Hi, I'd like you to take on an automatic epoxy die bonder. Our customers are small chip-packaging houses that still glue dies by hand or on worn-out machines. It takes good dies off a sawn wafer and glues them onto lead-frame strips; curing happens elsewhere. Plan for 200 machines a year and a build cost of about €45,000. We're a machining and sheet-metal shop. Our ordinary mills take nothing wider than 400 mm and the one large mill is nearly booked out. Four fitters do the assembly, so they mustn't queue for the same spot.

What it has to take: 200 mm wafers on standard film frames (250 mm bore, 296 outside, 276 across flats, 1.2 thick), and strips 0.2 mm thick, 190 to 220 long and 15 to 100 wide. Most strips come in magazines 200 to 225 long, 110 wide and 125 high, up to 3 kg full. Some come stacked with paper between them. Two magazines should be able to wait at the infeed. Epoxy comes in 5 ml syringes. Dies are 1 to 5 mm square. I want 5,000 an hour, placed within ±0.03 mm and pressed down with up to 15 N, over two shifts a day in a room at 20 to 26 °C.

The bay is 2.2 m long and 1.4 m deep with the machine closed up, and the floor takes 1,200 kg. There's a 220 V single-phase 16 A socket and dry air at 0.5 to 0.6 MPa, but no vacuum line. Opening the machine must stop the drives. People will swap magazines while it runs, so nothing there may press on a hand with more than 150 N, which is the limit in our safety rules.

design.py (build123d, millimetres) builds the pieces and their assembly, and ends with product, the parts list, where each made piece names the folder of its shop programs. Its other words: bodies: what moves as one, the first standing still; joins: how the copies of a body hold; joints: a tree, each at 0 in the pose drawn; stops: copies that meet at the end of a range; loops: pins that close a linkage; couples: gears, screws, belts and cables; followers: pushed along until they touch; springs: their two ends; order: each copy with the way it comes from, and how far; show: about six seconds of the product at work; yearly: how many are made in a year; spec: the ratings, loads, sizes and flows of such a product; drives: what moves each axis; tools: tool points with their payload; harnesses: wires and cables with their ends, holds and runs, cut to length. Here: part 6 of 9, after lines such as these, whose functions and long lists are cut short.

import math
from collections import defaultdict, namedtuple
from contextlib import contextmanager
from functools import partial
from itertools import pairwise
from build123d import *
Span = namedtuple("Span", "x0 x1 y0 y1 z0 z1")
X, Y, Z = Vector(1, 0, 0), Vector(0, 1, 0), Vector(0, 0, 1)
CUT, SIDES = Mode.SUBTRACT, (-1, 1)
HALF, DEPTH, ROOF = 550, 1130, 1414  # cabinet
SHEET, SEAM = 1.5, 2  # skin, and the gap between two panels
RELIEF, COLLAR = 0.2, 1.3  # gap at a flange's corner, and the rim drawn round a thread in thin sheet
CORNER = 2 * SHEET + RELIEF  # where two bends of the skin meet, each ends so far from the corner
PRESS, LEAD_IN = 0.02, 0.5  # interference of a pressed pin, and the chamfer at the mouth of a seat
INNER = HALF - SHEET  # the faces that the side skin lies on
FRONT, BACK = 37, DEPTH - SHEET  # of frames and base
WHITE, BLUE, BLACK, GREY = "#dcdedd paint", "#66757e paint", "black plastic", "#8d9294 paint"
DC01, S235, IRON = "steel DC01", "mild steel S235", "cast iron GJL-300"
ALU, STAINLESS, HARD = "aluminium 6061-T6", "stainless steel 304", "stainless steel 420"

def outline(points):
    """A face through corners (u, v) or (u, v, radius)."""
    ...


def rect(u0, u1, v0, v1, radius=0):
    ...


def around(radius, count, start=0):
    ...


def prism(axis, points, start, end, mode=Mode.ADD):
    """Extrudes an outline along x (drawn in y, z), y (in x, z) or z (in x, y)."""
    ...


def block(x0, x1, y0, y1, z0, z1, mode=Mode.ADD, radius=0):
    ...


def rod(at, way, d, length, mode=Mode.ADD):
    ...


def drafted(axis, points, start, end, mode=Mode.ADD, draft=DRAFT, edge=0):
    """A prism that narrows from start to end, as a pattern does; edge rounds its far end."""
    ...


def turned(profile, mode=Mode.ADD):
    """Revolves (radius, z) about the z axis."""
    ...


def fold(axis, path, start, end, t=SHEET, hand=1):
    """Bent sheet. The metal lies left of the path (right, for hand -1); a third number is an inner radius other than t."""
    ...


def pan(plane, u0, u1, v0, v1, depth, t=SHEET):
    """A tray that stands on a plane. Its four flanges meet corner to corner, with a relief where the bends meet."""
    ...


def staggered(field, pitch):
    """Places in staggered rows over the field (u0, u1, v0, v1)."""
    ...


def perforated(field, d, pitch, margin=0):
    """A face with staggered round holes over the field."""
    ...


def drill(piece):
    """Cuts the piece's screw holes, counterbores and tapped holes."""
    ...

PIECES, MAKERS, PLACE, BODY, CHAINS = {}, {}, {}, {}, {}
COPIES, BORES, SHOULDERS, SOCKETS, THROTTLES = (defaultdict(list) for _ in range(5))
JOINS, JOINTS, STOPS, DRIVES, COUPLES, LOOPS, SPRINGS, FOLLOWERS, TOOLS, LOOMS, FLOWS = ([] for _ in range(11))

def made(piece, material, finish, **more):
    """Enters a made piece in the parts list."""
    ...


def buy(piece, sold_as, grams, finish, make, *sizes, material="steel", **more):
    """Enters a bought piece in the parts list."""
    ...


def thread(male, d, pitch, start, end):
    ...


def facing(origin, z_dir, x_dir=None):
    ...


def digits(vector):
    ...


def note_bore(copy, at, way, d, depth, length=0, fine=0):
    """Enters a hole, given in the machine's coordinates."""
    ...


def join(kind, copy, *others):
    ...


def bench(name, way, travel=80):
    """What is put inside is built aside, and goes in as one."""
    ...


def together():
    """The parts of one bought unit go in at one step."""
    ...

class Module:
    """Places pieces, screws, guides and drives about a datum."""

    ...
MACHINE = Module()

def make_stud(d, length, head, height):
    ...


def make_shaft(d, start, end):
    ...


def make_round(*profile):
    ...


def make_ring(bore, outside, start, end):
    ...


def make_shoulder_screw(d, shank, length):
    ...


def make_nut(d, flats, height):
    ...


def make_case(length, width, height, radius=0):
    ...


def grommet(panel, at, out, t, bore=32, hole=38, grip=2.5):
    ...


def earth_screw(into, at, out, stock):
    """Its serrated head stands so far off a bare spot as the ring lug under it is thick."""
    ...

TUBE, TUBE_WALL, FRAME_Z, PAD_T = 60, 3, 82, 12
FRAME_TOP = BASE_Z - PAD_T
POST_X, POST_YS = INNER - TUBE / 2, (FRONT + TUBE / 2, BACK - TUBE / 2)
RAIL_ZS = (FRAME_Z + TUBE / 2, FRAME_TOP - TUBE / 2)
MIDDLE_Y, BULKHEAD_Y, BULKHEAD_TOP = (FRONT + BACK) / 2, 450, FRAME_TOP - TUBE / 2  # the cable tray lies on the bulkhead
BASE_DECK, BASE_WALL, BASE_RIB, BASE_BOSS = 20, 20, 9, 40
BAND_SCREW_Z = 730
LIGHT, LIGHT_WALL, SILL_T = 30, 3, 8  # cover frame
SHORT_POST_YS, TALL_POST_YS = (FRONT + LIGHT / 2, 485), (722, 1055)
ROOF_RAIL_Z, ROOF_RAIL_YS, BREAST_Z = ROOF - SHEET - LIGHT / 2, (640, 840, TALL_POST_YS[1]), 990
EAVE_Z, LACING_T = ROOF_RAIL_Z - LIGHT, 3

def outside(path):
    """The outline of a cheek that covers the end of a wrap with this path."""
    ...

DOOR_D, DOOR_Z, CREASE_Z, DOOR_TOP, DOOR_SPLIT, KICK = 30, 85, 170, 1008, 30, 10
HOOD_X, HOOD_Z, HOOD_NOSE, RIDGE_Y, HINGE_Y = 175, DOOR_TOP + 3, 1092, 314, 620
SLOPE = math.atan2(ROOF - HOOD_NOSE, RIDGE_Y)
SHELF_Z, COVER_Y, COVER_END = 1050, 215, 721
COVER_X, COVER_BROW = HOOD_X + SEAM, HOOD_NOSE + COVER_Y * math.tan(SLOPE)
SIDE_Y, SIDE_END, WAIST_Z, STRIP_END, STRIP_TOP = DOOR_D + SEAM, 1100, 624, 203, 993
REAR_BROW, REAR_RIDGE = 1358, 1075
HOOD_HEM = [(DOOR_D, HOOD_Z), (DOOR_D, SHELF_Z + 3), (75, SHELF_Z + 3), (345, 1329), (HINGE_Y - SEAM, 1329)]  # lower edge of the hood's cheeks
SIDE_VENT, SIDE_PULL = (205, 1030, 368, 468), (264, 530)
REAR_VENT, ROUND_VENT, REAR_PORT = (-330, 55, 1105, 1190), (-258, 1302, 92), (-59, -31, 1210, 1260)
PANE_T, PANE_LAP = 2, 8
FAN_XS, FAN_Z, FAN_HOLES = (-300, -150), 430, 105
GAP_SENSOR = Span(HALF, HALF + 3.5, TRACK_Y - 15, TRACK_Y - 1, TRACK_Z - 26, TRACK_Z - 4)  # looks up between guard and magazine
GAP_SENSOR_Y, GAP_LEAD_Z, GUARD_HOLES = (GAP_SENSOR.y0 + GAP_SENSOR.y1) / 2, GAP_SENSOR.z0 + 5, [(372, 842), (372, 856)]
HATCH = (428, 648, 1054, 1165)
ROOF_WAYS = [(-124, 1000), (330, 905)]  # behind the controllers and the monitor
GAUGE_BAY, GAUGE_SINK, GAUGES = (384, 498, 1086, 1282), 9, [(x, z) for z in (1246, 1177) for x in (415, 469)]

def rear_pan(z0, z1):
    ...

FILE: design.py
@made("Upper rear panel", DC01, WHITE)
def make_upper_rear_panel():
    with BuildPart() as part:
        rear_pan(WAIST_Z + 3, REAR_BROW - 6)
        fold("x", [(DEPTH, REAR_BROW - 6), (DEPTH, REAR_BROW), (REAR_RIDGE, ROOF), (ROOF_RAIL_YS[2] - 9, ROOF)], CORNER - HALF, HALF - CORNER)
        drill("Upper rear panel")
        prism("y", rect(*REAR_VENT), BACK, DEPTH, CUT)
        extrude(Pos(0, BACK) * (Plane.XZ * perforated(REAR_VENT, 7, 10)), SHEET, dir=Y)
        x, z, d = ROUND_VENT
        with BuildSketch(Plane.XZ.offset(-BACK)) as openings:
            with Locations([spot for spot in staggered((x - d, x + d, z - d, z + d), 10) if math.dist(spot, (x, z)) < d / 2]):
                Circle(3.5)
            add(outline(rect(*REAR_PORT)))
        extrude(openings.sketch, SHEET, dir=Y, mode=CUT)
    return part.part


@made("Rear pane", "acrylic", "clear")
def make_rear_pane():
    x0, x1, z0, z1 = REAR_PORT
    with BuildPart() as part:
        prism("y", rect(x0 - PANE_LAP, x1 + PANE_LAP, z0 - PANE_LAP, z1 + PANE_LAP, 3), BACK - PANE_T, BACK)
    return part.part


@made("Lower rear panel", DC01, WHITE)
def make_lower_rear_panel():
    with BuildPart() as part:
        rear_pan(DOOR_Z + 3, WAIST_Z)
        slots = [outline(rect(x - 44, x + 44, FAN_Z + dz - 3, FAN_Z + dz + 3, 2.5)) for x in FAN_XS for dz in range(-45, 46, 10)]
        extrude([Pos(0, BACK) * (Plane.XZ * slot) for slot in slots], SHEET, dir=Y, mode=CUT)
        (x, z), window, notch = ISOLATOR_AT, KNOB_WINDOW / 2, GLAND_NOTCH / 2
        prism("y", rect(x - window, x + window, z - window, z + window, 6), BACK, DEPTH, CUT)
        prism("y", rect(x - notch, x + notch, 0, GLAND_AT[1] + notch), BACK, DEPTH, CUT)  # it lifts off over the cord
        rod((AIR_INLET_AT[0], BACK, AIR_INLET_AT[1]), Y, 16.5, SHEET, CUT)
        drill("Lower rear panel")
    return part.part


@made("Shelf", DC01, WHITE)
def make_shelf():
    with BuildPart() as part:
        fold("x", [(COVER_Y + 20, SHELF_Z), (FRONT - SHEET, SHELF_Z), (FRONT - SHEET, BREAST_Z - 12)], COVER_X, HALF - CORNER)
        fold("y", [(HALF, STRIP_TOP + 3), (HALF, SHELF_Z), (HALF - 20, SHELF_Z)], FRONT + SEAM, STRIP_END)
        drill("Shelf")
    return part.part


@made("Mouse mat", "rubber NBR", "#2b2a2a rubber")
def make_mouse_mat():
    with BuildPart() as part:
        block(COVER_X + 3, HALF - 4, 14, COVER_Y - 1, SHELF_Z, SHELF_Z + 2, radius=3)
    return part.part


COVER_PATH = [(COVER_END, ROOF), (RIDGE_Y, ROOF, 8), (COVER_Y, COVER_BROW, 8), (COVER_Y, SHELF_Z)]
MOUSE_AT, MOUSE_TURN, MOUSE_HOLE = (492, 128), 235, (454, 1059)


@made("Right cover", DC01, WHITE)
def make_right_cover():
    with BuildPart() as part:
        fold("x", COVER_PATH, COVER_X, INNER)
        prism("y", rect(*GAUGE_BAY, 7), COVER_Y, COVER_Y + SHEET, CUT)
        block(MOUSE_HOLE[0] - 2, MOUSE_HOLE[0] + 2, COVER_Y, COVER_Y + SHEET, SHELF_Z, MOUSE_HOLE[1], CUT)  # the mouse's cable is laid in
        drill("Right cover")
    return part.part


@made("Right wall", DC01, WHITE)
def make_right_wall():
    y0, y1, z0, z1 = HATCH
    with BuildPart() as part:
        prism("x", [*outside(COVER_PATH), (COVER_END, SHELF_Z)], INNER, HALF)
        prism("x", rect(y0 + 20, y1 - 20, z0 + 12, z1 - 12, 6), INNER, HALF, CUT)
        drill("Right wall")
    return part.part


@made("Side hatch", DC01, WHITE)
def make_side_hatch():
    with BuildPart() as part:
        prism("x", rect(*HATCH, 3), HALF, HALF + SHEET)
        drill("Side hatch")
    return part.part


@made("Cover gusset", DC01, WHITE)
def make_cover_gusset():
    toe = HOOD_HEM[2][0] + SEAM
    with BuildPart() as part:
        prism("x", [(toe, SHELF_Z), (COVER_Y, SHELF_Z), (COVER_Y, SHELF_Z + (COVER_Y - toe) * math.tan(SLOPE))], COVER_X, COVER_X + SHEET)
    return part.part


@made("Gauge plate", DC01, "#c9cccb paint")
def make_gauge_plate():
    (x0, x1, z0, z1), lip, back = GAUGE_BAY, COVER_Y + SHEET, COVER_Y + GAUGE_SINK + SHEET
    with BuildPart() as part:
        pan(Plane.XZ.offset(-back), x0 - 4, x1 + 4, z0 - 4, z1 + 4, GAUGE_SINK)
        for x, z in GAUGES:
            prism("y", rect(x - 18, x + 18, z - 18, z + 18), lip, back, CUT)
    return part.part


def barbs(half, width):
    """Two sprung barbs that catch behind a panel at z = 0."""
    for s in SIDES:
        prism("y", [(s * (half - 1), -SHEET), (s * (half + 0.5), -SHEET), (s * (half - 0.2), -SHEET - 5), (s * (half - 1), -SHEET - 5)],
                -width / 2, width / 2)


def make_gauge():
    with BuildPart() as gauge:
        block(-20, 20, -20, 20, 0, 5, radius=2)
        block(-15.5, 15.5, -15.5, 15.5, 5, 7, radius=1)
        block(-17.8, 17.8, -17.8, 17.8, -28, 0)
        barbs(18, 12)
    return gauge.part


def make_gauge_face():
    with BuildPart() as face:
        block(-13, 13, -3, 13, 7, 7.6)
        block(-9, 9, -9.3, -8.7, 7, 7.2)
        block(-0.3, 0.3, -9, -3, 7, 7.2)
        for x in (-9, 0, 9):
            rod((x, -9, 7), Z, 6, 1.2)
    return face.part


def make_flush_pull(length, width, depth, radius):
    a, b = length / 2, width / 2
    with BuildPart() as pull:
        block(-a - 2.5, a + 2.5, -b - 2.5, b + 2.5, 0, 1.2, radius=radius + 2)
        block(0.2 - a, a - 0.2, 0.2 - b, b - 0.2, -depth, 0, radius=radius)
        block(1.6 - a, a - 1.6, 1.6 - b, b - 1.6, 1.4 - depth, 1.2, CUT, radius - 1)
        barbs(a, width - 2 * radius - 1)
    return pull.part


def make_gap_sensor():
    """Its lead leaves by a boss, which also keeps it from turning on its screw."""
    g = GAP_SENSOR
    with BuildPart() as sensor:
        block(g.z0 - GAP_LEAD_Z, g.z1 - GAP_LEAD_Z, g.y0 - GAP_SENSOR_Y, g.y1 - GAP_SENSOR_Y, 0, g.x1 - g.x0, radius=1)
        rod((0, 0, 0), -Z, 5, 3)
    return sensor.part


def make_mouse():
    with BuildPart() as mouse:
        for z, across, along, shift in ((0, 29, 54, 0), (9, 32, 57, 0), (20, 29, 50, -3), (30, 21, 36, -8), (36, 8, 14, -12)):
            with BuildSketch(Plane((0, shift, z))):
                Ellipse(across, along)
        loft()
        block(-0.5, 0.5, 0, 60, 12, 40, CUT)  # between the buttons, and behind them
        block(-35, 35, 0, 1, 22, 40, CUT)
        rod((-3.5, 27, 22), X, 22, 7)  # wheel
    return mouse.part


def skin_screws(panel, into, points, out, stock, d=4):
    MACHINE.screws(d, {panel: SHEET}, into, points, out, stock, button=True)


def fit_side_panel(s):
    m, k, at, out, x = MACHINE, s > 0, Pos(s * (HALF - SHEET / 2), 0), X * s, s * INNER
    with bench(f"side panel {s + 2}", out):
        panel = m.put("Side panel", at=at)
        join("weld", m.put("Vent screen", -out, at=Pos(s * (INNER - 0.5), 0)), panel)  # spot welds
        pull = buy("Side pull", "snap-in flush pull 88 x 28", 14, "#8a8f8e plastic", make_flush_pull, 88, 28, 14, 2, material="ABS")
        join("snap", m.put(pull, out, at=facing((s * HALF, *SIDE_PULL), out)), panel)
    for z, rail in zip(RAIL_ZS, COPIES["Frame side rail"][2 * k:]):
        skin_screws(panel, rail, [(x, MIDDLE_Y + 420 * i, z) for i in SIDES], out, TUBE_WALL)

def fit_side_skin(s):
    m, k, at, out, x = MACHINE, s > 0, Pos(s * (HALF - SHEET / 2), 0), X * s, s * INNER
    strip = m.put("Corner strip", out, at=at)
    skin_screws(strip, COPIES["Short post"][2 * k], [(x, SHORT_POST_YS[0], 960)], out, LIGHT_WALL)
    guard = m.put("Side guard", out, at=at)
    skin_screws(guard, COPIES["Short post"][2 * k + 1], [(x, SHORT_POST_YS[1], z) for z in (800, 960)], out, LIGHT_WALL)
    skin_screws(guard, COPIES["Tall post"][2 * k], [(x, TALL_POST_YS[0] - 7, 960)], out, LIGHT_WALL)
    sensor = buy("Gap sensor", "flat side-view photoelectric sensor 22 x 14 x 3.5, diffuse, 15 mm, PNP 24 V", 3, BLACK, make_gap_sensor, material="PBT")
    lead = Vector(s * HALF, GAP_SENSOR_Y, GAP_LEAD_Z)  # the lift waits while it sees a strip, the kicker or the pusher
    note_bore(guard, lead, -out, 5.2, SHEET)
    m.screws(3, {m.put(sensor, out, at=facing(lead, out, Z)): GAP_SENSOR.x1 - HALF}, guard, [lead + Z * 9], out, SHEET, 1.8, button=True)
    rear = m.put("Rear side panel", out, at=at)
    skin_screws(rear, COPIES["Eave rail"][k], [(x, y, EAVE_Z - 4) for y in (759, 938)], out, LIGHT_WALL)
    skin_screws(rear, COPIES["Tall post"][2 * k + 1], [(x, TALL_POST_YS[1], 820)], out, LIGHT_WALL)
    skin_screws(rear, COPIES["Tall post"][2 * k], [(x, TALL_POST_YS[0] + 7, 850)], out, LIGHT_WALL)


def fit_shelf():
    shelf = MACHINE.put("Shelf")
    skin_screws(shelf, "Breast rail-1", [(x, FRONT, BREAST_Z) for x in (210, 480)], -Y, LIGHT_WALL)
    mat = MACHINE.put("Mouse mat")
    join("glue", mat, shelf)
    join("rests", MACHINE.put(buy("Mouse", "optical mouse, USB", 85, BLACK, make_mouse, material="ABS"),
            at=Pos(*MOUSE_AT, SHELF_Z + 2) * Rot(0, 0, MOUSE_TURN)), mat)


def fit_top_skin():
    m, under = MACHINE, ROOF - SHEET
    wall = m.put("Left wall", -X)
    skin_screws(wall, "Eave rail-1", [(-INNER, 670, EAVE_Z - 4)], -X, LIGHT_WALL)
    skin_screws(wall, "Tall post-1", [(-INNER, TALL_POST_YS[0] - 7, 1070)], -X, LIGHT_WALL)
    roof = m.put("Roof")
    skin_screws(roof, "Roof rail-2", [(515 * s, ROOF_RAIL_YS[1], under) for s in SIDES], Z, LIGHT_WALL)
    for x, y in ROOF_WAYS:
        grommet(roof, (x, y, ROOF), Z, SHEET)
    with bench("right cover", Z, 400):
        cover, wall = m.put("Right cover"), m.put("Right wall", X)
        plate = m.put("Gauge plate", Y)
        join("weld", cover, wall, plate, m.put("Cover gusset", -Y))
        grommet(cover, (MOUSE_HOLE[0], COVER_Y, MOUSE_HOLE[1]), -Y, SHEET, 4, 8, SHEET)
        for x, z in GAUGES:
            with together():
                at, sold_as = facing((x, COVER_Y + GAUGE_SINK, z), -Y), "digital pressure switch 24 V, 30 square, with panel adapter"
                gauge = m.put(buy("Gauge", sold_as, 45, "#dedbcd plastic", make_gauge, material="PBT"), -Y, at=at)
                join("snap", gauge, plate)
                join("glue", m.put(buy("Gauge face", sold_as, 2, "#27324a plastic", make_gauge_face, material="PC"), -Y, at=at), gauge)
    skin_screws(m.put("Side hatch", X), wall, [(HALF, y, HATCH[2] + 12) for y in (HATCH[0] + 9, HATCH[1] - 9)], X, SHEET, 3)
    skin_screws(cover, "Roof rail-1", [(x, ROOF_RAIL_YS[0], under) for x in (215, 515)], Z, LIGHT_WALL)
    skin_screws(wall, "Tall post-3", [(INNER, TALL_POST_YS[0] - 7, 1070)], X, LIGHT_WALL)


def panel_part(piece, sold_as, grams, finish, at, out, d, panel, front, back, body="frame", common=None):
    """A part that goes through a panel from outside, with its nut or contact block (diameter, length) screwed on behind.
    front: its profile before the panel; common: the nut's or block's name and make, if other parts take the same."""
    end, rear = -panel - min(back[1], 8), common or (f"{piece} back", sold_as)
    buy(piece, sold_as, grams, finish, make_round, (front[-1][0], end), (d / 2, end), (d / 2, 0), *front, material="PA6",
            threads=[thread(True, d, 1, (0, 0, 0), (0, 0, end))])
    buy(*rear, grams / 2, BLACK, make_ring, d, back[0], -panel - back[1], -panel, material="PA6",
            threads=[thread(False, d, 1, (0, 0, -panel), (0, 0, end))])
    copy = MACHINE.put(piece, out, body, facing(at, out))
    MACHINE.put(rear[0], -out, body, facing(at, out))
    return copy


def fit_inlet():
    m, (x, z), y, sold_as = MACHINE, ISOLATOR_AT, INLET_PLATE.y1, "mains isolator 230 V 32 A, 2-pole with earth terminal"
    switch = m.put(buy("Isolator", sold_as, 160, BLACK, make_case, 58, 58, 48, 4, material="PA6"), [-Y * 32, X * 90, Y * 200],
            at=facing((x, y - INLET_T, z), -Y))
    knob = m.put(buy("Isolator knob", sold_as, 40, "#c0281e plastic", make_isolator_knob, material="PA6"), Y, at=facing((x, y, z), Y))
    m.screws(4, {"Inlet plate-1": INLET_T, knob: 6}, switch, [(x + 24 * i, y - INLET_T, z + 24 * i) for i in SIDES], Y, 0, deep=8)
    panel_part("Mains gland", "cable gland M20 with lock nut", 8, BLACK, (GLAND_AT[0], y, GLAND_AT[1]), Y, 20, INLET_T,
            [(13, 0), (13, 18), (9, 25), (5, 25)], (27, 6))


def fit_rear_skin():
    m = MACHINE
    with bench("glazed rear panel", Y):
        upper = m.put("Upper rear panel")
        join("glue", m.put("Rear pane", -Y, travel=10), upper)  # foam tape
    skin_screws(upper, "Roof rail-3", [(x, ROOF_RAIL_YS[2], ROOF - SHEET) for x in (-515, 515)], Z, LIGHT_WALL)
    skin_screws(upper, "Base-1", [(x, BACK, BAND_SCREW_Z) for x in (-440, 440)], Y, BASE_WALL)
    with bench("lower rear panel", Y):
        panel = m.put("Lower rear panel")
        for x in FAN_XS:
            fan = m.put(buy("Fan", "axial fan 120 x 120 x 25, 24 V 4 W, tapped M4", 170, BLACK, make_fan, material="PBT"), -Y,
                    at=facing((x, BACK, FAN_Z), -Y))
            m.screws(4, {panel: SHEET}, fan, [(x + i * FAN_HOLES / 2, BACK, FAN_Z + i * FAN_HOLES / 2) for i in SIDES], Y, 0, button=True, deep=10)
        (x, z), sold_as = AIR_INLET_AT, "filter-regulator with gauge, lockable shut-off and dump valve and push-in ports 8, 800 L/min"
        regulator = m.put(buy("Regulator", sold_as, 380, "#c3c6c8 paint", make_regulator, material="aluminium"), Y, at=facing((x, DEPTH, z), Y, -X))
        m.screws(4, {panel: SHEET}, regulator, [(x + u, DEPTH, z + v) for u, v in ((-13, -13), (45, 13))], -Y, 0, button=True, deep=8)
    for z, rail in zip(RAIL_ZS, COPIES["Frame cross rail"][2:]):
        skin_screws(panel, rail, [(x, BACK, z) for x in (-440, 440)], Y, TUBE_WALL, 5)


# ---------------------------------------------------------------- hood

HOOD_PATH = [(HINGE_Y - SEAM, ROOF), (RIDGE_Y, ROOF, 8), (0, HOOD_NOSE, 12), (0, HOOD_Z, SHEET), (DOOR_D - 10, HOOD_Z)]
HOOD_MIDDLE = (HOOD_X - HALF) / 2
HOOD_FACE = Plane((HOOD_MIDDLE, 0, HOOD_NOSE), x_dir=X, z_dir=(0, -math.sin(SLOPE), math.cos(SLOPE)))
WINDOW_HALF, WINDOW_TOP, WINDOW_HIP, WINDOW_SILL, SILL_HALF, WINDOW_LAP, WINDOW_T = 320, 395, 102, 49, 140, 14, 4  # up the slope
HANDLE_Z, HANDLE_L, HANDLE_HOLES = 1028, 176, 150
HINGE_XS, HINGE_L, HINGE_Z, HINGE_T, HINGE_HOLES = (-495, -355, 130), 60, ROOF + 4, 2, (20, 14)
HINGE_STOP = 72.5
HOOD_BAR = Span(-345, 345, -12.5, 12.5, 0, 4)
STRUT_FOOT, STRUT_HEAD, STRUT_XS, STRUT_PIN = (530, 1373), (312, 1386), (-505, 130), 10
STRUT_L, STRUT_STROKE, STRUT_SHUT = 330, 120, math.dist(STRUT_FOOT, STRUT_HEAD)
INTERLOCK_X = -440


def hood_opening():
    """The angle at which the gas springs are fully out."""
    foot, head = (math.dist((HINGE_Y, HINGE_Z), end) for end in (STRUT_FOOT, STRUT_HEAD))
    shut, out = (math.acos((foot ** 2 + head ** 2 - length ** 2) / (2 * foot * head)) for length in (STRUT_SHUT, STRUT_L))
    return math.floor(100 * math.degrees(out - shut)) / 100


def window_outline(grow):
    right = [(SILL_HALF + grow / 7, WINDOW_SILL - grow, 10), (WINDOW_HALF + grow, WINDOW_HIP - grow * 0.75, 18 + grow),
            (WINDOW_HALF + grow, WINDOW_TOP + grow, 22 + grow)]
    return outline(right + [(-x, y, r) for x, y, r in right[::-1]])


@made("Hood", DC01, WHITE)
def make_hood():
    with BuildPart() as part:
        fold("x", HOOD_PATH, -INNER, HOOD_X - SHEET)
        extrude(HOOD_FACE * window_outline(0), 2 * SHEET, both=True, mode=CUT)
        drill("Hood")
    return part.part


@made("Hood cheek", DC01, WHITE)
def make_hood_cheek():
    with BuildPart() as part:
        prism("x", outside(HOOD_PATH[:-1]) + HOOD_HEM, -SHEET / 2, SHEET / 2)
    return part.part


@made("Hood bar", S235, WHITE)
def make_hood_bar():
    with BuildPart() as part:
        block(*HOOD_BAR)
        drill("Hood bar")
    return part.part


@made("Hood lug", S235, WHITE)
def make_hood_lug():
    (y, z), ridge, top = STRUT_HEAD, RIDGE_Y + SHEET * math.tan(SLOPE / 2), ROOF - SHEET
    with BuildPart() as part:
        prism("x", [(ridge + 50, top), (ridge, top, 10), (ridge - 36 * math.cos(SLOPE), top - 36 * math.sin(SLOPE)), (y - 10, z - 10, 6),
                (y + 12, z - 10, 6)], -3, 3)
        drill("Hood lug")
    return part.part


@made("Window", "acrylic", "#3c4254 clear")
def make_window():
    with BuildPart() as part:
        extrude(window_outline(WINDOW_LAP), WINDOW_T)
    return part.part


def make_bow_handle():
    half = HANDLE_L / 2
    with BuildPart() as handle:
        right = [(half - 34, 0), (half, 0), (half - 2, 16, 12), (half - 38, 42, 50)]
        prism("y", [*right, *((-p[0], *p[1:]) for p in right[::-1]), (46 - half, 28, 14), (half - 46, 28, 14)], -13, 13)
        fillet([e for e in handle.edges() if abs(e.center().Y) > 12 and e.center().Z > 1], 4)
    return handle.part


def make_hinge_leaf(side):
    """The fixed leaf (side 1) has the outer knuckles and the pin."""
    half, low = HINGE_L / 2, ROOF - HINGE_Z
    with BuildPart() as leaf:
        block(-half, half, 4.5 * side, 21 * side, low, low + HINGE_T, radius=1)
        for a, b in ((-half, -12.1), (12.1, half)) if side > 0 else ((-12, 12),):
            rod((a, 0, 0), X, 7.6, b - a)
            block(a, b, side, 6 * side, low + 0.3, low + HINGE_T)
            if side > 0:  # stop finger: it catches the hood while the gas springs are off
                add(Rot(-HINGE_STOP, 0, 0) * Pos(a, -9, low + HINGE_T) * Solid.make_box(b - a, 9, 3))
        rod((-half, 0, 0), X, 4 if side > 0 else 4.1, HINGE_L, Mode.ADD if side > 0 else CUT)
    return leaf.part


def strut_eye(x, way):
    rod((x, 0, -3), Z, 12, 6)
    block(x, x + 16 * way, -4, 4, -3, 3)
    rod((x, 0, -3), Z, 6.1, 6, CUT)


def make_strut_tube():
    with BuildPart() as tube:
        strut_eye(0, 1)
        rod((16, 0, 0), X, 15, STRUT_STROKE + 30)
        rod((22, 0, 0), X, 12, STRUT_STROKE + 8, CUT)
        rod((22, 0, 0), X, 6.1, STRUT_STROKE + 30, CUT)
    return tube.part


def make_strut_rod():
    with BuildPart() as ram:
        strut_eye(STRUT_L, -1)
        rod((22 + STRUT_STROKE, 0, 0), X, 11.9, 8)
        rod((22 + STRUT_STROKE, 0, 0), X, 6, STRUT_L - STRUT_STROKE - 37)
    return ram.part


def fit_strut(k, hood):
    m, s, x, tube, ram = MACHINE, SIDES[k - 1], STRUT_XS[k - 1], f"strut {k}", f"strut rod {k}"
    sold_as, foot, head = f"gas spring with eyes 6/15, stroke {STRUT_STROKE}, length {STRUT_L}, 150 N", Vector(x, *STRUT_FOOT), Vector(x, *STRUT_HEAD)
    line, lug = (head - foot).normalized(), m.put("Hood lug", -Z, "hood", Pos(x + s * (STRUT_PIN / 2 + 3), 0))
    join("weld", lug, hood)
    with together():
        m.put(buy("Gas spring tube", sold_as, 90, "black paint", make_strut_tube), -Z, tube, facing(foot, X, line))
        m.put(buy("Gas spring rod", sold_as, 47, "chrome", make_strut_rod), -Z, ram, facing(head - line * STRUT_L, X, line))
    pin = buy("Strut pin", f"shoulder screw 6 x {STRUT_PIN}, M5 x 6", 6, "blackened steel", make_shoulder_screw, 5, 6, STRUT_PIN,
            threads=[thread(True, 5, 0.8, (0, 0, 0), (0, 0, -6))])
    m.stud(pin, 5, 6, lug, head + X * (s * STRUT_PIN / 2), X * -s, 6, STRUT_PIN)
    m.joint(tube, "hinge", "frame", foot, -X)
    m.joint(ram, "slide", tube, head, line, (STRUT_L - STRUT_STROKE - STRUT_SHUT, STRUT_L - STRUT_SHUT))
    LOOPS.append({"between": [ram, "hood"], "at": digits(head), "axis": [1, 0, 0]})


def fit_hood():
    m, (along, across), sold_as = MACHINE, HINGE_HOLES, "coded magnetic safety switch 24 V, 2 NC"
    sensor = m.put(buy("Hood switch", sold_as, 40, "#c0281e plastic", make_case, 50, 34, 32, 2, material="PBT"),
            at=Pos(INTERLOCK_X, 50, BREAST_Z + LIGHT / 2))
    m.screws(4, {sensor: 32}, "Breast rail-1", [(INTERLOCK_X + 16 * s, SHORT_POST_YS[0], BREAST_Z + LIGHT / 2) for s in SIDES], Z, LIGHT_WALL, 20)
    with bench("hood", Vector(0, -1, 1).normalized(), 400):
        hood = m.put("Hood", Z, "hood")
        for s, x in zip(SIDES, (-INNER, HOOD_X - SHEET)):
            join("weld", m.put("Hood cheek", X * s, "hood", Pos(x + s * SHEET / 2, 0)), hood)
        top_bar = m.put("Hood bar", -Z, "hood", facing((HOOD_MIDDLE, HINGE_Y - 18, ROOF - SHEET), -Z))
        lip_bar = m.put("Hood bar", Y, "hood", facing((HOOD_MIDDLE, SHEET, HANDLE_Z), Y))
        join("weld", hood, top_bar, lip_bar)
        for k in (1, 2):
            fit_strut(k, hood)
        join("glue", m.put("Window", -HOOD_FACE.z_dir, "hood", Location(HOOD_FACE) * Pos(0, 0, -SHEET - WINDOW_T), travel=10), hood)  # foam tape
        handle = m.put(buy("Hood handle", f"bow handle {HANDLE_L}, holes {HANDLE_HOLES}, M5", 75, BLACK, make_bow_handle, material="PA6"), -Y, "hood",
                facing((HOOD_MIDDLE, 0, HANDLE_Z), -Y))
        m.screws(5, {hood: SHEET, lip_bar: 4}, handle, [(HOOD_MIDDLE + s * HANDLE_HOLES / 2, 0, HANDLE_Z) for s in SIDES], Y, 0, button=True,
                deep=10)
        magnet = m.put(buy("Hood switch magnet", sold_as, 20, "#c0281e plastic", make_case, 50, 22, 24, 2, material="PBT"), Y, "hood",
                facing((INTERLOCK_X, SHEET + 4, HANDLE_Z), Y))
        m.screws(4, {magnet: 24}, lip_bar, [(INTERLOCK_X + 16 * s, SHEET + 4, HANDLE_Z) for s in SIDES], Y, 0, 7.5, deep=4)
    hinge = f"stainless stop hinge 60 x 42 x 2, opens {HINGE_STOP} degrees"
    for x in HINGE_XS:
        with together():
            fixed = m.put(buy("Hinge fixed leaf", hinge, 32, "stainless steel", make_hinge_leaf, 1), at=Pos(x, HINGE_Y, HINGE_Z))
            leaf = m.put(buy("Hinge hood leaf", hinge, 24, "stainless steel", make_hinge_leaf, -1), Z, "hood", Pos(x, HINGE_Y, HINGE_Z))
        m.screws(4, {"Roof-1": SHEET, fixed: HINGE_T}, "Roof rail-1", [(x + along * s, HINGE_Y + across, ROOF - SHEET) for s in SIDES], Z, LIGHT_WALL,
                button=True)
        m.screws(4, {hood: SHEET, leaf: HINGE_T}, top_bar, [(x + along * s, HINGE_Y - across, ROOF - SHEET) for s in SIDES], Z, 4, button=True)
    m.joint("hood", "hinge", "frame", (HOOD_MIDDLE, HINGE_Y, HINGE_Z), -X, (0, hood_opening()), holds_by=["Gas spring tube-1", "Gas spring rod-1"])
    STOPS.append({"joint": "hood", "at": hood_opening(), "between": ["Gas spring rod-1", "Gas spring tube-1"]})
    for s, x, lug in zip(SIDES, STRUT_XS, COPIES["Strut lug"]):
        m.stud("Strut pin", 5, 6, lug, (x + s * STRUT_PIN / 2, *STRUT_FOOT), X * -s, 6, way=[X * (-18 * s), Y * 700])


# ---------------------------------------------------------------- doors, keyboard tray and control pod

PIVOT_X, PIVOT_Y, PIVOT_ZS, PIVOT_ARM, PIVOT_H = HALF - 14, 14, (215, 585), 6, 30  # concealed hinges
DOOR_OPEN = round(math.degrees(math.atan2(DOOR_D - PIVOT_Y,
        PIVOT_X - INNER) - math.asin(PIVOT_ARM / math.hypot(DOOR_D - PIVOT_Y, INNER - PIVOT_X))) - 0.05, 1)
DOOR_GAP, LOW_HEAD, HIGH_HEAD = 3, (DOOR_TOP, SHEET), (SHELF_Z - 1, 8)  # height and inner radius of the top flanges
DOOR_SWITCH, DOOR_SWITCH_X = (40, 18, 26), 70  # each sees its door's top flange from below
DOOR_BAR, DOOR_BAR_T, DOOR_WIRE_Y, DOOR_EARTH_Z = Span(415, 440, SHEET, FRONT - SEAM, 470, 765), 3, 25, 520  # for ties and the earth screw
KEYBOARD_WAY = (335, 812)
DOOR_CHANNEL, DOOR_TONGUE = Span(DOOR_SPLIT + DOOR_GAP / 2 + 2 * SHEET, DOOR_BAR.x0, SHEET, 45, 740, 789), 22
LOCK_AT, LOCK_L, DOOR_HOLES = (-14, 627), 20, [(-302, 844), (-177, 844)]
CARD = Span(-524, -400, -2, 0, 836, 988)
TRAY = Span(58, 408, -50, -2, 762, 1002)
TRAY_PIVOT, TRAY_PULL = (-12, TRAY.z0 + 12), (236, 966)
TRAY_PATH = [(TRAY.y1, TRAY.z1), (TRAY.y0 + 4, TRAY.z1, 16), (TRAY.y0 - 2, 880, 600), (TRAY.y0 + 3, TRAY.z0, 5), (TRAY_PIVOT[0] - 8, TRAY.z0)]
POD = Span(TRAY.x1 + SEAM, 535, TRAY.y0, 0, TRAY.z0, TRAY.z1)
POD_WALL, POD_DRAFT, POD_BEVEL = 3, 1.5, (14, 9)
POD_BOSS, POD_RIB, POD_BOSSES = 10, 1.4, [(x, z) for x in (POD.x0 + 13, POD.x1 - 17) for z in (POD.z0 + 14, POD.z1 - 22)]
STOP_AT, STOP_WELL, STOP_FLOOR = (470, 926), 64, -16
BUTTON_BAY, BUTTON_FLOOR, BUTTONS = (457, 503, 789, 883), -32, [(480, 860), (480, 812)]
PILOT_AT, EARTH_AT = (447, 833), (450, 776)


def door_pan(x0, x1, tops):
    """Face, kick and side flanges; tops: height and inner radius of the head over the left and the right flange."""
    low = CREASE_Z + 4
    fold("x", [(0, low - SHEET), (0, CREASE_Z), (KICK, DOOR_Z), (DOOR_D, DOOR_Z)], x0, x1)
    block(x0 + CORNER, x1 - CORNER, 0, SHEET, low - SHEET, DOOR_TOP - 20)
    for s, x, (top, radius) in zip(SIDES, (x0, x1), tops):
        bent, edge = top - radius - SHEET - RELIEF, top - SHEET - RELIEF
        fold("z", [(x - 20 * s, 0), (x, 0), (x, DOOR_D)], low, bent, hand=s)
        prism("x", [(CORNER, low), (KICK + CORNER, DOOR_Z + SHEET + RELIEF), (DOOR_D, DOOR_Z + SHEET + RELIEF), (DOOR_D, edge),
                (CORNER, edge, radius - SHEET)], x - s * SHEET, x)


def door_head(x0, x1, top, radius, corners):
    """The top flange; corners: the ends at which it meets a side flange."""
    left, right = (s in corners for s in SIDES)
    fold("x", [(DOOR_D, top), (0, top, radius), (0, DOOR_TOP - 20)], x0 + CORNER * left, x1 - CORNER * right)
    block(x0 + (SHEET + RELIEF) * left, x1 - (SHEET + RELIEF) * right, radius + SHEET + RELIEF, DOOR_D, top - SHEET, top)


@made("Left door", DC01, WHITE)
def make_left_door():
    with BuildPart() as part:
        door_pan(-HALF, DOOR_SPLIT - DOOR_GAP / 2, (LOW_HEAD, LOW_HEAD))
        door_head(-HALF, DOOR_SPLIT - DOOR_GAP / 2, *LOW_HEAD, SIDES)
        for (x, z), d in ((LOCK_AT, 16.2), *((hole, 6) for hole in DOOR_HOLES)):
            rod((x, 0, z), Y, d, SHEET, CUT)
    return part.part


@made("Right door", DC01, WHITE)
def make_right_door():
    with BuildPart() as part:
        door_pan(DOOR_SPLIT + DOOR_GAP / 2, HALF, (LOW_HEAD, HIGH_HEAD))
        door_head(DOOR_SPLIT + DOOR_GAP / 2, HOOD_X, *LOW_HEAD, [-1])
        door_head(COVER_X, HALF, *HIGH_HEAD, [1])
        block(HOOD_X, COVER_X, 0, SHEET, DOOR_TOP - 20, DOOR_TOP - 4)
        prism("y", rect(POD.x0 + 22, POD.x1 - 25, POD.z0 + 5, POD.z1 - 40, 6), 0, SHEET, CUT)  # behind the pod
        drill("Right door")
    return part.part


@made("Door pivot", S235, WHITE)
def make_door_pivot():
    a = PIVOT_ARM
    with BuildPart() as part:
        prism("z", [(-a, -a, 5), (39, -a), (39, FRONT - PIVOT_Y), (25, FRONT - PIVOT_Y), (25, a, 3), (-a, a, 5)], -PIVOT_H / 2, PIVOT_H / 2)
        Hole((6 - PRESS) / 2)
    return part.part


@made("Door lug", S235, WHITE)
def make_door_lug():
    with BuildPart() as part:
        prism("z", [(-7, SHEET - PIVOT_Y), (16, SHEET - PIVOT_Y), (7, 7, 5), (-7, 7, 5)], -5, 5)
        Hole(3.1)
    return part.part


@made("Door bar", S235, WHITE)
def make_door_bar():
    b = DOOR_BAR
    with BuildPart() as part:
        fold("z", [(b.x0, b.y0), (b.x1, b.y0), (b.x1, b.y1)], (b.z0 - b.z1) / 2, (b.z1 - b.z0) / 2, DOOR_BAR_T)
        drill("Door bar")
    return part.part


@made("Door channel", S235, WHITE)
def make_door_channel():
    """Backs the keyboard tray's hinges and stop. Its tongue lies behind the left door, so that one lock holds both doors."""
    c, t = DOOR_CHANNEL, DOOR_BAR_T
    with BuildPart() as part:
        fold("x", [(c.y1, c.z1), (c.y0, c.z1), (c.y0, c.z0), (DOOR_D, c.z0)], c.x0, c.x1, t)
        block(c.x0 - DOOR_TONGUE, c.x0, DOOR_D + 0.5, c.y1, c.z1 - t, c.z1)
        drill("Door channel")
    return part.part


@made("Lock keeper", DC01, WHITE)
def make_lock_keeper():
    x, z = LOCK_AT
    with BuildPart() as part:
        fold("x", [(FRONT, z - 70), (FRONT, z - 46), (LOCK_L - 0.2, z - 46), (LOCK_L - 0.2, z - 21)], x - 20, x + 20, 2)
    return part.part


def make_lock_plug():
    with BuildPart() as plug:
        rod((0, 0, 2), -Z, 11, LOCK_L + 2)
        block(-6.5, 6.5, -30, 7, -LOCK_L - 2, -LOCK_L, radius=3)
        block(-0.6, 0.6, -3.5, 3.5, -6, 2, CUT)
    return plug.part


@made("Status card", "ABS", "white plastic")
def make_status_card():
    with BuildPart() as part:
        prism("y", rect(CARD.x0, CARD.x1, CARD.z0, CARD.z1, 2), CARD.y0, CARD.y1)
    return part.part


@made("Keyboard tray", DC01, BLUE)
def make_keyboard_tray():
    x, z = TRAY_PULL
    with BuildPart() as part:
        fold("x", TRAY_PATH, TRAY.x0 + 3, TRAY.x1 - 3)
        prism("y", rect(x - 17, x + 17, z - 6, z + 6, 5.5), TRAY.y0 - 3, TRAY.y0 + 8, CUT)  # finger slot
    return part.part


@made("Tray cheek", DC01, BLUE)
def make_tray_cheek():
    with BuildPart() as part:
        prism("x", [*outside(TRAY_PATH[:-1]), (TRAY.y1, TRAY.z0, 13)], -1.5, 1.5)
        rod((-1.5, *TRAY_PIVOT), X, 6 - PRESS, 3, CUT)
    return part.part


def make_torque_hinge():
    with BuildPart() as case:
        block(-16, 16, -7, -TRAY_PIVOT[0], -7, 7)
        rod((-16, 0, 0), X, 6.1, 32, CUT)
    return case.part


def make_keyboard():
    with BuildPart() as keyboard:
        block(-145, 145, -46, 46, 0.5, 12, radius=4)
        block(-135, 135, -36, 36, 0, 0.5, radius=4)
        extrude([Pos(18.5 * i, 17.5 * j, 12) * outline(rect(-8, 8, -7.5, 7.5)) for i in range(-7, 8) for j in range(-2, 3)], 4, dir=Z)
    return keyboard.part


def pod_form(inset=0):
    """The pod as a solid, or its hollow so far inside."""
    p, (x0, x1, z0, z1), (across, back), slope = POD, BUTTON_BAY, POD_BEVEL, math.tan(math.radians(POD_DRAFT))
    left, right, low, high, front = p.x0 + inset, p.x1 - inset, p.z0 + inset, p.z1 - inset, p.y0 + inset
    lean, well, depth = -front * slope, STOP_WELL / 2 + inset, STOP_FLOOR - p.y0
    with BuildPart() as form:
        prism("x", [(0, high), (front, high - lean, 18 - inset), (front, low + lean, 6 - inset), (0, low)], left, right)
        prism("z", [(left, 0), (left + lean, front), (left, front)], low, high, CUT)
        prism("z", [(right, 0), (right - lean, front + back - inset / 2), (right - across + 2 * inset / 3, front), (right, front)], low, high, CUT)
        add(Solid.make_cone(well + depth * slope, well, depth, Plane((STOP_AT[0], front, STOP_AT[1]), z_dir=Y)), mode=CUT)
        drafted("y", rect(x0 - inset, x1 + inset, z0 - inset, z1 + inset, 3 + inset), front + 1, BUTTON_FLOOR + inset, CUT, POD_DRAFT)
        prism("y", rect(x0 - 20 - inset, x1 + inset, z0 - inset, z1 + inset, 3 + inset), front, front + 1, CUT)
    return form.part


@made("Control pod", "PC-ABS V0", BLUE)
def make_control_pod():
    depth, cored, taper = -POD.y0, -POD.y0 - POD_WALL, math.tan(math.radians(0.6))
    with BuildPart() as posts:
        for x, z in POD_BOSSES:
            add(Solid.make_cone(POD_BOSS / 2, POD_BOSS / 2 + depth * taper, depth, Plane((x, 0, z), z_dir=-Y)))
            rib = [(0, POD_RIB / 2), (-depth, POD_RIB / 2 + depth * taper)]
            prism("x", [(y, z + s * half) for s in SIDES for y, half in rib[::s]], x, POD.x0 if x < STOP_AT[0] else POD.x1)
    with BuildPart() as part:
        add(pod_form())
        add(pod_form(POD_WALL) - posts.part, mode=CUT)
        for x, z in POD_BOSSES:  # cored down to the front wall; the mouth takes a heat-set insert M4
            rod((x, 0, z), -Y, 5, 8, CUT)
            add(Solid.make_cone(2.5, 2.5 - (cored - 8) * taper, cored - 8, Plane((x, -8, z), z_dir=-Y)), mode=CUT)
        for (x, z), d in ((STOP_AT, 22.3), *((at, 22.3) for at in BUTTONS), (PILOT_AT, 8.2), (EARTH_AT, 8.2)):
            rod((x, POD.y0, z), Y, d, depth, CUT)
    return part.part


def fit_door(s, name, piece):
    m, lugs = MACHINE, []
    for z in PIVOT_ZS:
        at = facing((s * PIVOT_X, PIVOT_Y, z), Z * -s, X * -s)
        pivot = m.put("Door pivot", -Y, at=at)
        join("weld", pivot, COPIES["Frame post"][s + 1])
        join("press", m.put(buy("Door pin", "ISO2338 6x30", 0, "ground steel", make_shaft, 6, 0, 30), at=Pos(s * PIVOT_X, PIVOT_Y, z - 5)), pivot)
        lugs.append(Pos(0, 0, PIVOT_H / 2 + 5) * at)
    m.joint(name, "hinge", "frame", (s * PIVOT_X, PIVOT_Y, PIVOT_ZS[0]), Z * s, (0, DOOR_OPEN), holds_by="hand",
            after={"door lock": 90, **({"left door": 20} if s > 0 else {})})
    STOPS.append({"joint": name, "at": DOOR_OPEN, "between": [f"{piece}-1", pivot]})
    catch = buy("Door magnet", "pot magnet catch 16 x 35.5 with stud M5, 40 N", 30, "zinc steel", make_stud, 5, 8, 16, FRONT - SHEET,
            threads=[thread(True, 5, 0.8, (0, 0, 0), (0, 0, -8))])
    STOPS.append({"joint": name, "at": 0,
            "between": [f"{piece}-1", m.stud(catch, 5, 8, "Base-1", (DOOR_SPLIT + 50 * s, FRONT, BAND_SCREW_Z), -Y, BASE_WALL)]})
    length, height, depth = DOOR_SWITCH
    seat = Vector(DOOR_SPLIT + DOOR_SWITCH_X * s, FRONT, DOOR_TOP - SHEET - SEAM - height / 2)
    switch = m.put(buy("Door switch", f"inductive safety switch {length} x {depth} x {height}, 4 mm, 24 V, two channels for series connection", 35,
            "#d8b81c plastic", make_case, *DOOR_SWITCH, 1, material="PBT"), -Y, at=facing(seat, -Y))
    m.screws(4, {switch: depth}, "Breast rail-1", [seat + X * (12 * i) for i in SIDES], -Y, LIGHT_WALL, 5)
    earth_screw(COPIES["Frame post"][s + 1], (s * (INNER - TUBE), POST_YS[0] - 20, DOOR_EARTH_Z), X * -s, TUBE_WALL)
    if s < 0:
        join("weld", m.put("Lock keeper", -Y), "Frame cross rail-2")
    with bench(name, [Z * 11, -Y * 100]):
        door = m.put(piece, Z, name)
        join("weld", door, *(m.put("Door lug", Y, name, at) for at in lugs))
        bar = m.put("Door bar", Y, name, facing((0, 0, (DOOR_BAR.z0 + DOOR_BAR.z1) / 2), Z * s, X * s))
        join("weld", bar, door)
        earth_screw(bar, (s * DOOR_BAR.x1, DOOR_WIRE_Y, DOOR_EARTH_Z + 40), X * s, DOOR_BAR_T)
        if s > 0:
            join("weld", m.put("Door channel", Y, name), door, bar)
        (fit_controls if s > 0 else fit_lock)(door)


def fit_lock(door):
    m, body, sold_as, at = MACHINE, BODY[door], "quarter-turn key lock 16 with cam 30", facing((LOCK_AT[0], 0, LOCK_AT[1]), -Y)
    m.put(buy("Lock housing", sold_as, 14, BLACK, make_round, (5.55, 0.1 - LOCK_L), (8, 0.1 - LOCK_L), (8, 0), (10.5, 0), (9.5, 2), (5.55, 2),
            material="zinc", threads=[thread(True, 16, 1, (0, 0, 0), (0, 0, 0.1 - LOCK_L))]), -Y, body, at)
    m.put(buy("Lock nut", sold_as, 3, "zinc steel", make_nut, 16, 19, 2.5, threads=[thread(False, 16, 1, (0, 0, 0), (0, 0, 2.5))]), Y, body,
            at * Pos(0, 0, -SHEET - 2.5))
    m.put(buy("Lock plug", sold_as, 25, BLACK, make_lock_plug, material="zinc"), Y, "door lock", at)
    m.joint("door lock", "hinge", body, at.position, Y, (0, 90), holds_by=["Lock housing-1", "Lock plug-1"])
    join("glue", m.put("Status card", -Y, body), door)


def fit_controls(door):
    m, body, tray = MACHINE, BODY[door], "keyboard tray"
    with bench("control pod", -Y):
        pod = m.put("Control pod", Z, body)
        buy("Pod insert", "INSERT M4x8", 0, "brass", make_ring, 4, 5, -8, 0)
        inserts = [m.put("Pod insert", Y, body, facing((x, 0, z), Y)) for x, z in POD_BOSSES]
        join("press", pod, *inserts)
        floor, stop = Vector(STOP_AT[0], STOP_FLOOR, STOP_AT[1]), "emergency stop switch 22 mm, mushroom head 40, 24 V, 2 NC"
        m.put(buy("Stop shroud", "yellow shroud 63 for an emergency stop", 12, "#d8b81c plastic", make_round, (11.2, 0), (31.5, 0), (31.5, 30),
                (29.5, 30), (27, 2), (11.2, 2), material="PA6"), -Y, body, facing(floor, -Y))
        case = panel_part("Stop switch", stop, 22, BLACK, floor - Y * 2, -Y, 22, POD_WALL + 2, [(14.75, 0), (14.75, 11), (6.05, 11)], (34, 40), body)
        head = m.put(buy("Stop button", stop, 14, "#a8281e plastic", make_round, (0, -4), (6, -4), (6, 16), (20, 16), (20, 27, 3), (0, 30),
                material="PA6"), -Y, "stop button", facing(floor - Y * 2, -Y))
        m.joint("stop button", "slide", body, floor, Y, (0, 5), holds_by=[case, head])
        button, nut = "push button 22 mm, 24 V, 1 NO and 1 NC", ("Panel nut", "plastic panel nut M8 x 1")
        for (x, z), piece, finish in zip(BUTTONS, ("On button", "Off button"), ("#ece8f0 plastic", BLACK)):
            panel_part(piece, button, 18, finish, (x, BUTTON_FLOOR, z), -Y, 22, POD_WALL,
                    [(14.75, 0), (14.75, 10), (12, 11), (11.5, 9), (11, 13), (0, 14)], (30, 38), body, ("Button back", button))
        panel_part("Pilot lamp", "LED pilot lamp 8 mm, red, 24 V, solder lugs", 2, "#6d1a14 plastic", (PILOT_AT[0], POD.y0 + 1, PILOT_AT[1]), -Y, 8, POD_WALL,
                [(5.5, 0), (5, 3), (0, 4.5)], (11, 6), body, nut)
        panel_part("Earth socket", "4 mm socket for a wrist strap, hole 8.2 mm", 2, BLACK, (EARTH_AT[0], POD.y0, EARTH_AT[1]), -Y, 8, POD_WALL,
                [(6, 0), (6, 3), (2, 3)], (11, 6), body, nut)
    for insert, (x, z) in zip(inserts, POD_BOSSES):
        m.screws(4, {door: SHEET}, insert, [(x, 0, z)], Y, 0, button=True, deep=8)
    grommet(door, (KEYBOARD_WAY[0], 0, KEYBOARD_WAY[1]), -Y, SHEET)
    hinge, cases = "torque hinge with knurled shaft 6, 1.5 N m", []
    with bench(tray, -Y):
        shell = m.put("Keyboard tray", Z, tray)
        for s, x in zip(SIDES, (TRAY.x0, TRAY.x1)):
            cheek = m.put("Tray cheek", X * s, tray, Pos(x - 1.5 * s, 0))
            join("weld", cheek, shell)
        low, high = (Vector((TRAY.x0 + TRAY.x1) / 2, y, z) for y, z, _ in TRAY_PATH[3:1:-1])
        upward = (high - low).normalized()
        inward = upward.cross(X)
        keyboard = buy("Keyboard", "compact keyboard 290 x 92, USB", 280, BLACK, make_keyboard, material="ABS")
        join("glue", m.put(keyboard, Y, tray, facing(low + upward * 53 + inward * SHEET, inward, -X)), shell)
        for s, x, cheek in zip(SIDES, (TRAY.x0, TRAY.x1), COPIES["Tray cheek"]):
            with together():
                cases.append((m.put(buy("Tray hinge", hinge, 40, "zinc steel", make_torque_hinge, material="zinc"), X * -s, body,
                        Pos(x - 19.2 * s, *TRAY_PIVOT), travel=10), x - 19.2 * s))
                join("press", m.put(buy("Tray hinge shaft", hinge, 8, "ground steel", make_shaft, 6, 0, 35), X * -s, tray,
                        facing((x, *TRAY_PIVOT), X * -s)), cheek)
    for case, x in cases:
        m.screws(4, {door: SHEET, "Door channel-1": DOOR_BAR_T}, case, [(x + 9 * i, 0, TRAY_PIVOT[1]) for i in SIDES], Y, 0, button=True, deep=7)
    m.joint(tray, "hinge", body, (TRAY.x0, *TRAY_PIVOT), X, (0, 90), holds_by=["Tray hinge-1", "Tray hinge shaft-1"])
    STOPS.append({"joint": tray, "at": 90, "between": [shell, door]})


# ---------------------------------------------------------------- on the roof

CONTROLLER_XS, CONTROLLER = (-261, 14), Span(-137, 137, 680, 930, ROOF + 10, ROOF + 94)
CLIP_X = 95
MONITOR = Span(180, 656, 695, 735, 1458, 1748)
MONITOR_X, VESA_Z, VESA = (MONITOR.x0 + MONITOR.x1) / 2, 1600, 100
STAND_T, STAND_FOOT = 3, Span(306, 494, MONITOR.y1 + 10, 880, ROOF, ROOF + 3)
LAMP_AT, LAMP_TURN, LAMP_RISE, LAMP_D = (490, 1000, ROOF + 31), 27, 13.8, 56
LAMP_POLE, LAMP_TIERS_AT, LAMP_TIER, LAMP_FLUTES = 390, 467, 60, 32


def make_controller():
    c = CONTROLLER
    with BuildPart() as case:
        prism("y", rect(c.x0, c.x1, c.z0, c.z1, 2), c.y0, c.y1)
        for x in (c.x0 + 25, c.x1 - 25):
            for y in (c.y0 + 30, c.y1 - 30):
                rod((x, y, ROOF), Z, 20, c.z0 - ROOF)
        for x, z in ((-106, 38), (38, 19), (57, 19)):  # knobs
            rod((x, c.y0, c.z0 + z), -Y, 9, 6)
        rod((30, c.y0, c.z0 + 38), -Y, 14, 12)  # air outlet
        rod((30, c.y0 - 12, c.z0 + 38), Y, 6, 10, CUT)
    return case.part


@made("Controller clip", STAINLESS, "stainless steel")
def make_controller_clip():
    y = CONTROLLER.y0
    with BuildPart() as part:
        fold("x", [(y - 20, ROOF), (y, ROOF), (y, ROOF + 21)], -12, 12)
        drill("Controller clip")
    return part.part


@made("Monitor stand", DC01, "#9b9fa0 paint")
def make_monitor_stand():
    y, f = MONITOR.y1, STAND_FOOT
    with BuildPart() as part:
        fold("x", [(y, VESA_Z + 65), (y, ROOF), (f.y0, ROOF)], MONITOR_X - 72, MONITOR_X + 68, STAND_T)
        block(*f, radius=4)
        prism("y", rect(MONITOR_X - 30, MONITOR_X + 20, ROOF + 14, ROOF + 90, 5), y, y + STAND_T, CUT)
        drill("Monitor stand")
    return part.part


def make_monitor():
    s = MONITOR
    with BuildPart() as monitor:
        prism("y", rect(s.x0, s.x1, s.z0, s.z1, 7), s.y0, s.y0 + 20)
        prism("y", rect(s.x0 + 70, s.x1 - 70, s.z0 + 30, s.z1 - 40, 20), s.y0 + 20, s.y1)
        block(s.x0 + 18, s.x1 - 18, s.y0, s.y0 + 4, s.z0 + 32, s.z1 - 16, CUT)
    return monitor.part


def make_lamp_foot():
    low = ROOF - LAMP_AT[2]
    with BuildPart() as foot:
        rod((0, 0, low), Z, 70, 5)
        for s in SIDES:
            prism("y", [(-15, low + 5), (15, low + 5), (15, 15, 14), (-15, 15, 14)], 8.1 * s, 14 * s)
        rod((0, -14, 0), Y, 8, 28)
    return foot.part


def make_lamp_pole():
    with BuildPart() as pole:
        prism("y", rect(-11, 11, -11, 26, 6), -8, 8)
        rod((0, 0, 24), Z, 22, LAMP_POLE - 24)
        rod((0, -8, 0), Y, 8.1, 16, CUT)
    return pole.part


def make_lamp_tier():
    """A fluted lens between two plain rims."""
    r = LAMP_D / 2
    with BuildPart() as lens:
        turned([(0, 0), (r, 0, 1), (r, 3), (r - 1.5, 3), (r - 1.5, LAMP_TIER - 3), (r, LAMP_TIER - 3), (r, LAMP_TIER, 1), (0, LAMP_TIER)])
        crests, roots = around(r - 0.1, LAMP_FLUTES), around(r - 1.3, LAMP_FLUTES, 180 / LAMP_FLUTES)
        prism("z", [corner for flute in zip(crests, roots) for corner in flute], 3, LAMP_TIER - 3)
    return lens.part

def fit_roof():
    m, c, roof = MACHINE, CONTROLLER, "Roof-1"
    sold_as = "time-pressure dispense controller 24 V 20 W, 274 x 250 x 84"
    for x in CONTROLLER_XS:
        unit = Module(x)
        with together():
            case = unit.put(buy("Controller", sold_as, 2900, "#b4b7bb paint", make_controller, material="aluminium"))
            unit.put(buy("Controller display", sold_as, 10, "#f0f0f2 plastic", make_case, 50, 28, 1, material="PC"),
                    at=facing((-40, c.y0, c.z1 - 20), -Y))
            unit.put(buy("Controller button", sold_as, 4, "#d9733a plastic", make_shaft, 15, 0, 7, material="PC"),
                    at=facing((108, c.y0, c.z0 + 38), -Y))
        for s in SIDES:
            clip = unit.put("Controller clip", [-Y * 14, Z * 100], at=Pos(s * CLIP_X, 0))
            unit.screws(3, {clip: SHEET}, roof, [(s * CLIP_X, c.y0 - 13, ROOF)], Z, SHEET + COLLAR, button=True)
            unit.screws(3, {clip: SHEET}, case, [(s * CLIP_X + 6 * i, c.y0, ROOF + 15.5) for i in SIDES], -Y, 0, deep=6)
    stand = m.put("Monitor stand")
    m.screws(4, {roof: SHEET, stand: STAND_T}, "Roof rail-2", [(x, ROOF_RAIL_YS[1], ROOF - SHEET) for x in (325, 475)], Z, LIGHT_WALL, button=True)
    s, sold_as = MONITOR, "20 inch monitor 230 V 25 W, VESA 100"
    with together():
        monitor = m.put(buy("Monitor", sold_as, 2000, BLACK, make_monitor, material="ABS"), -Y)
        m.put(buy("Monitor screen", sold_as, 500, "#2a2c2d plastic", make_case, s.x1 - s.x0 - 39, s.z1 - s.z0 - 51, 1, material="glass"),
                at=facing((MONITOR_X, s.y0 + 4, (s.z0 + s.z1) / 2 + 8), -Y))
    m.screws(4, {stand: STAND_T}, monitor, [(MONITOR_X + i * VESA / 2, s.y1, VESA_Z + j * VESA / 2) for i in SIDES for j in SIDES], Y, 0,
            deep=8)  # VESA 100
    pivot, sold_as, r = Pos(LAMP_AT) * Rot(0, 0,
            LAMP_TURN), "light tower 56, three tiers, 24 V 5 W, on a pole with a folding friction bracket", LAMP_D / 2
    pole = pivot * Rot(0, LAMP_RISE - 90, 0)
    with together():
        foot = m.put(buy("Lamp foot", sold_as, 120, "#d5d5d0 paint", make_lamp_foot, material="zinc"), at=pivot)
        stem = m.put(buy("Lamp pole", sold_as, 130, "chrome", make_lamp_pole, material="aluminium"), Z, "lamp", pole)
        m.put(buy("Lamp base", sold_as, 90, "#d5d5d0 plastic", make_round, (0, LAMP_POLE), (18, LAMP_POLE), (r, LAMP_POLE + 16, 8),
                (r, LAMP_TIERS_AT), (0, LAMP_TIERS_AT), material="ABS"), Z, "lamp", pole)
        for k, (colour, finish) in enumerate((("Green", "#1f9478"), ("Amber", "#d9962a"), ("Red", "#8e2a35"))):
            at = pole * Pos(0, 0, LAMP_TIERS_AT + k * LAMP_TIER)
            m.put(buy(f"{colour} tier", sold_as, 55, f"{finish} plastic", make_lamp_tier, material="PC"), Z, "lamp", at)
        m.put(buy("Lamp cap", sold_as, 8, "#d5d5d0 plastic", make_shaft, LAMP_D, LAMP_TIER, LAMP_TIER + 12, material="ABS"), Z, "lamp", at)
    m.screws(3, {foot: 5}, roof, [(pivot * Pos(u, v, ROOF - LAMP_AT[2])).position for u, v in around(29, 3, 60)], Z, SHEET + COLLAR)
    m.joint("lamp", "hinge", "frame", LAMP_AT, Plane(pivot).y_dir, (0, 90 - LAMP_RISE), holds_by=[foot, stem])


# ---------------------------------------------------------------- electrics and air in the lower cabinet

PANEL = Span(-470, 470, BULKHEAD_Y - TUBE / 2 - 2.5, BULKHEAD_Y - TUBE / 2, 95, BULKHEAD_TOP - 3)
AIR_PLATE = Span(-30, 340, BULKHEAD_Y + TUBE / 2, BULKHEAD_Y + TUBE / 2 + 2.5, PANEL.z0, PANEL.z1)
FLOOR_Z, FLOOR_T, FLOOR_NOTCH, PLATE_RIM = FRAME_Z + TUBE, 2, 6, 20
FRONT_FLOOR, REAR_FLOOR = (Span(-515, 515, y0, y1, FLOOR_Z, FLOOR_Z + FLOOR_T) for y0, y1 in ((100, 394), (506, 1064)))
CABLE_TRAY, TRAY_LIP = Span(-486, 486, 340, 975, BULKHEAD_TOP, FRAME_TOP), 26  # cables drop over its edges to boards and computer
TRAY_APRON = (-476, 105, 200)  # from x, to x, and its edge before the drives
TRAY_WINDOWS = [(-8, 312, 605, 900), (-320, -245, 640, 900)]  # the hoses drop through the first
DRIVE_Z, DRIVE_H, DRIVE_D, DIN_Z = 460, 144, 170, 240
DUCT, DUCT_SLOTS = Span(-450, 450, PANEL.y0 - 60, PANEL.y0, 325, 365), 25
AMPLIFIERS = {"Servo drive": ("five-axis servo amplifier 5 x 0.4 kW, 230 V", 3200, 150, (-380, -220)),  # grams, width, places
              "Stepper drive": ("six-axis amplifier 48 V 4 A for steppers, voice coils and small linear motors", 1000, 70, (-100, -20, 60))}
Device = namedtuple("Device", "sold_as grams x width height depth nose shoulder")
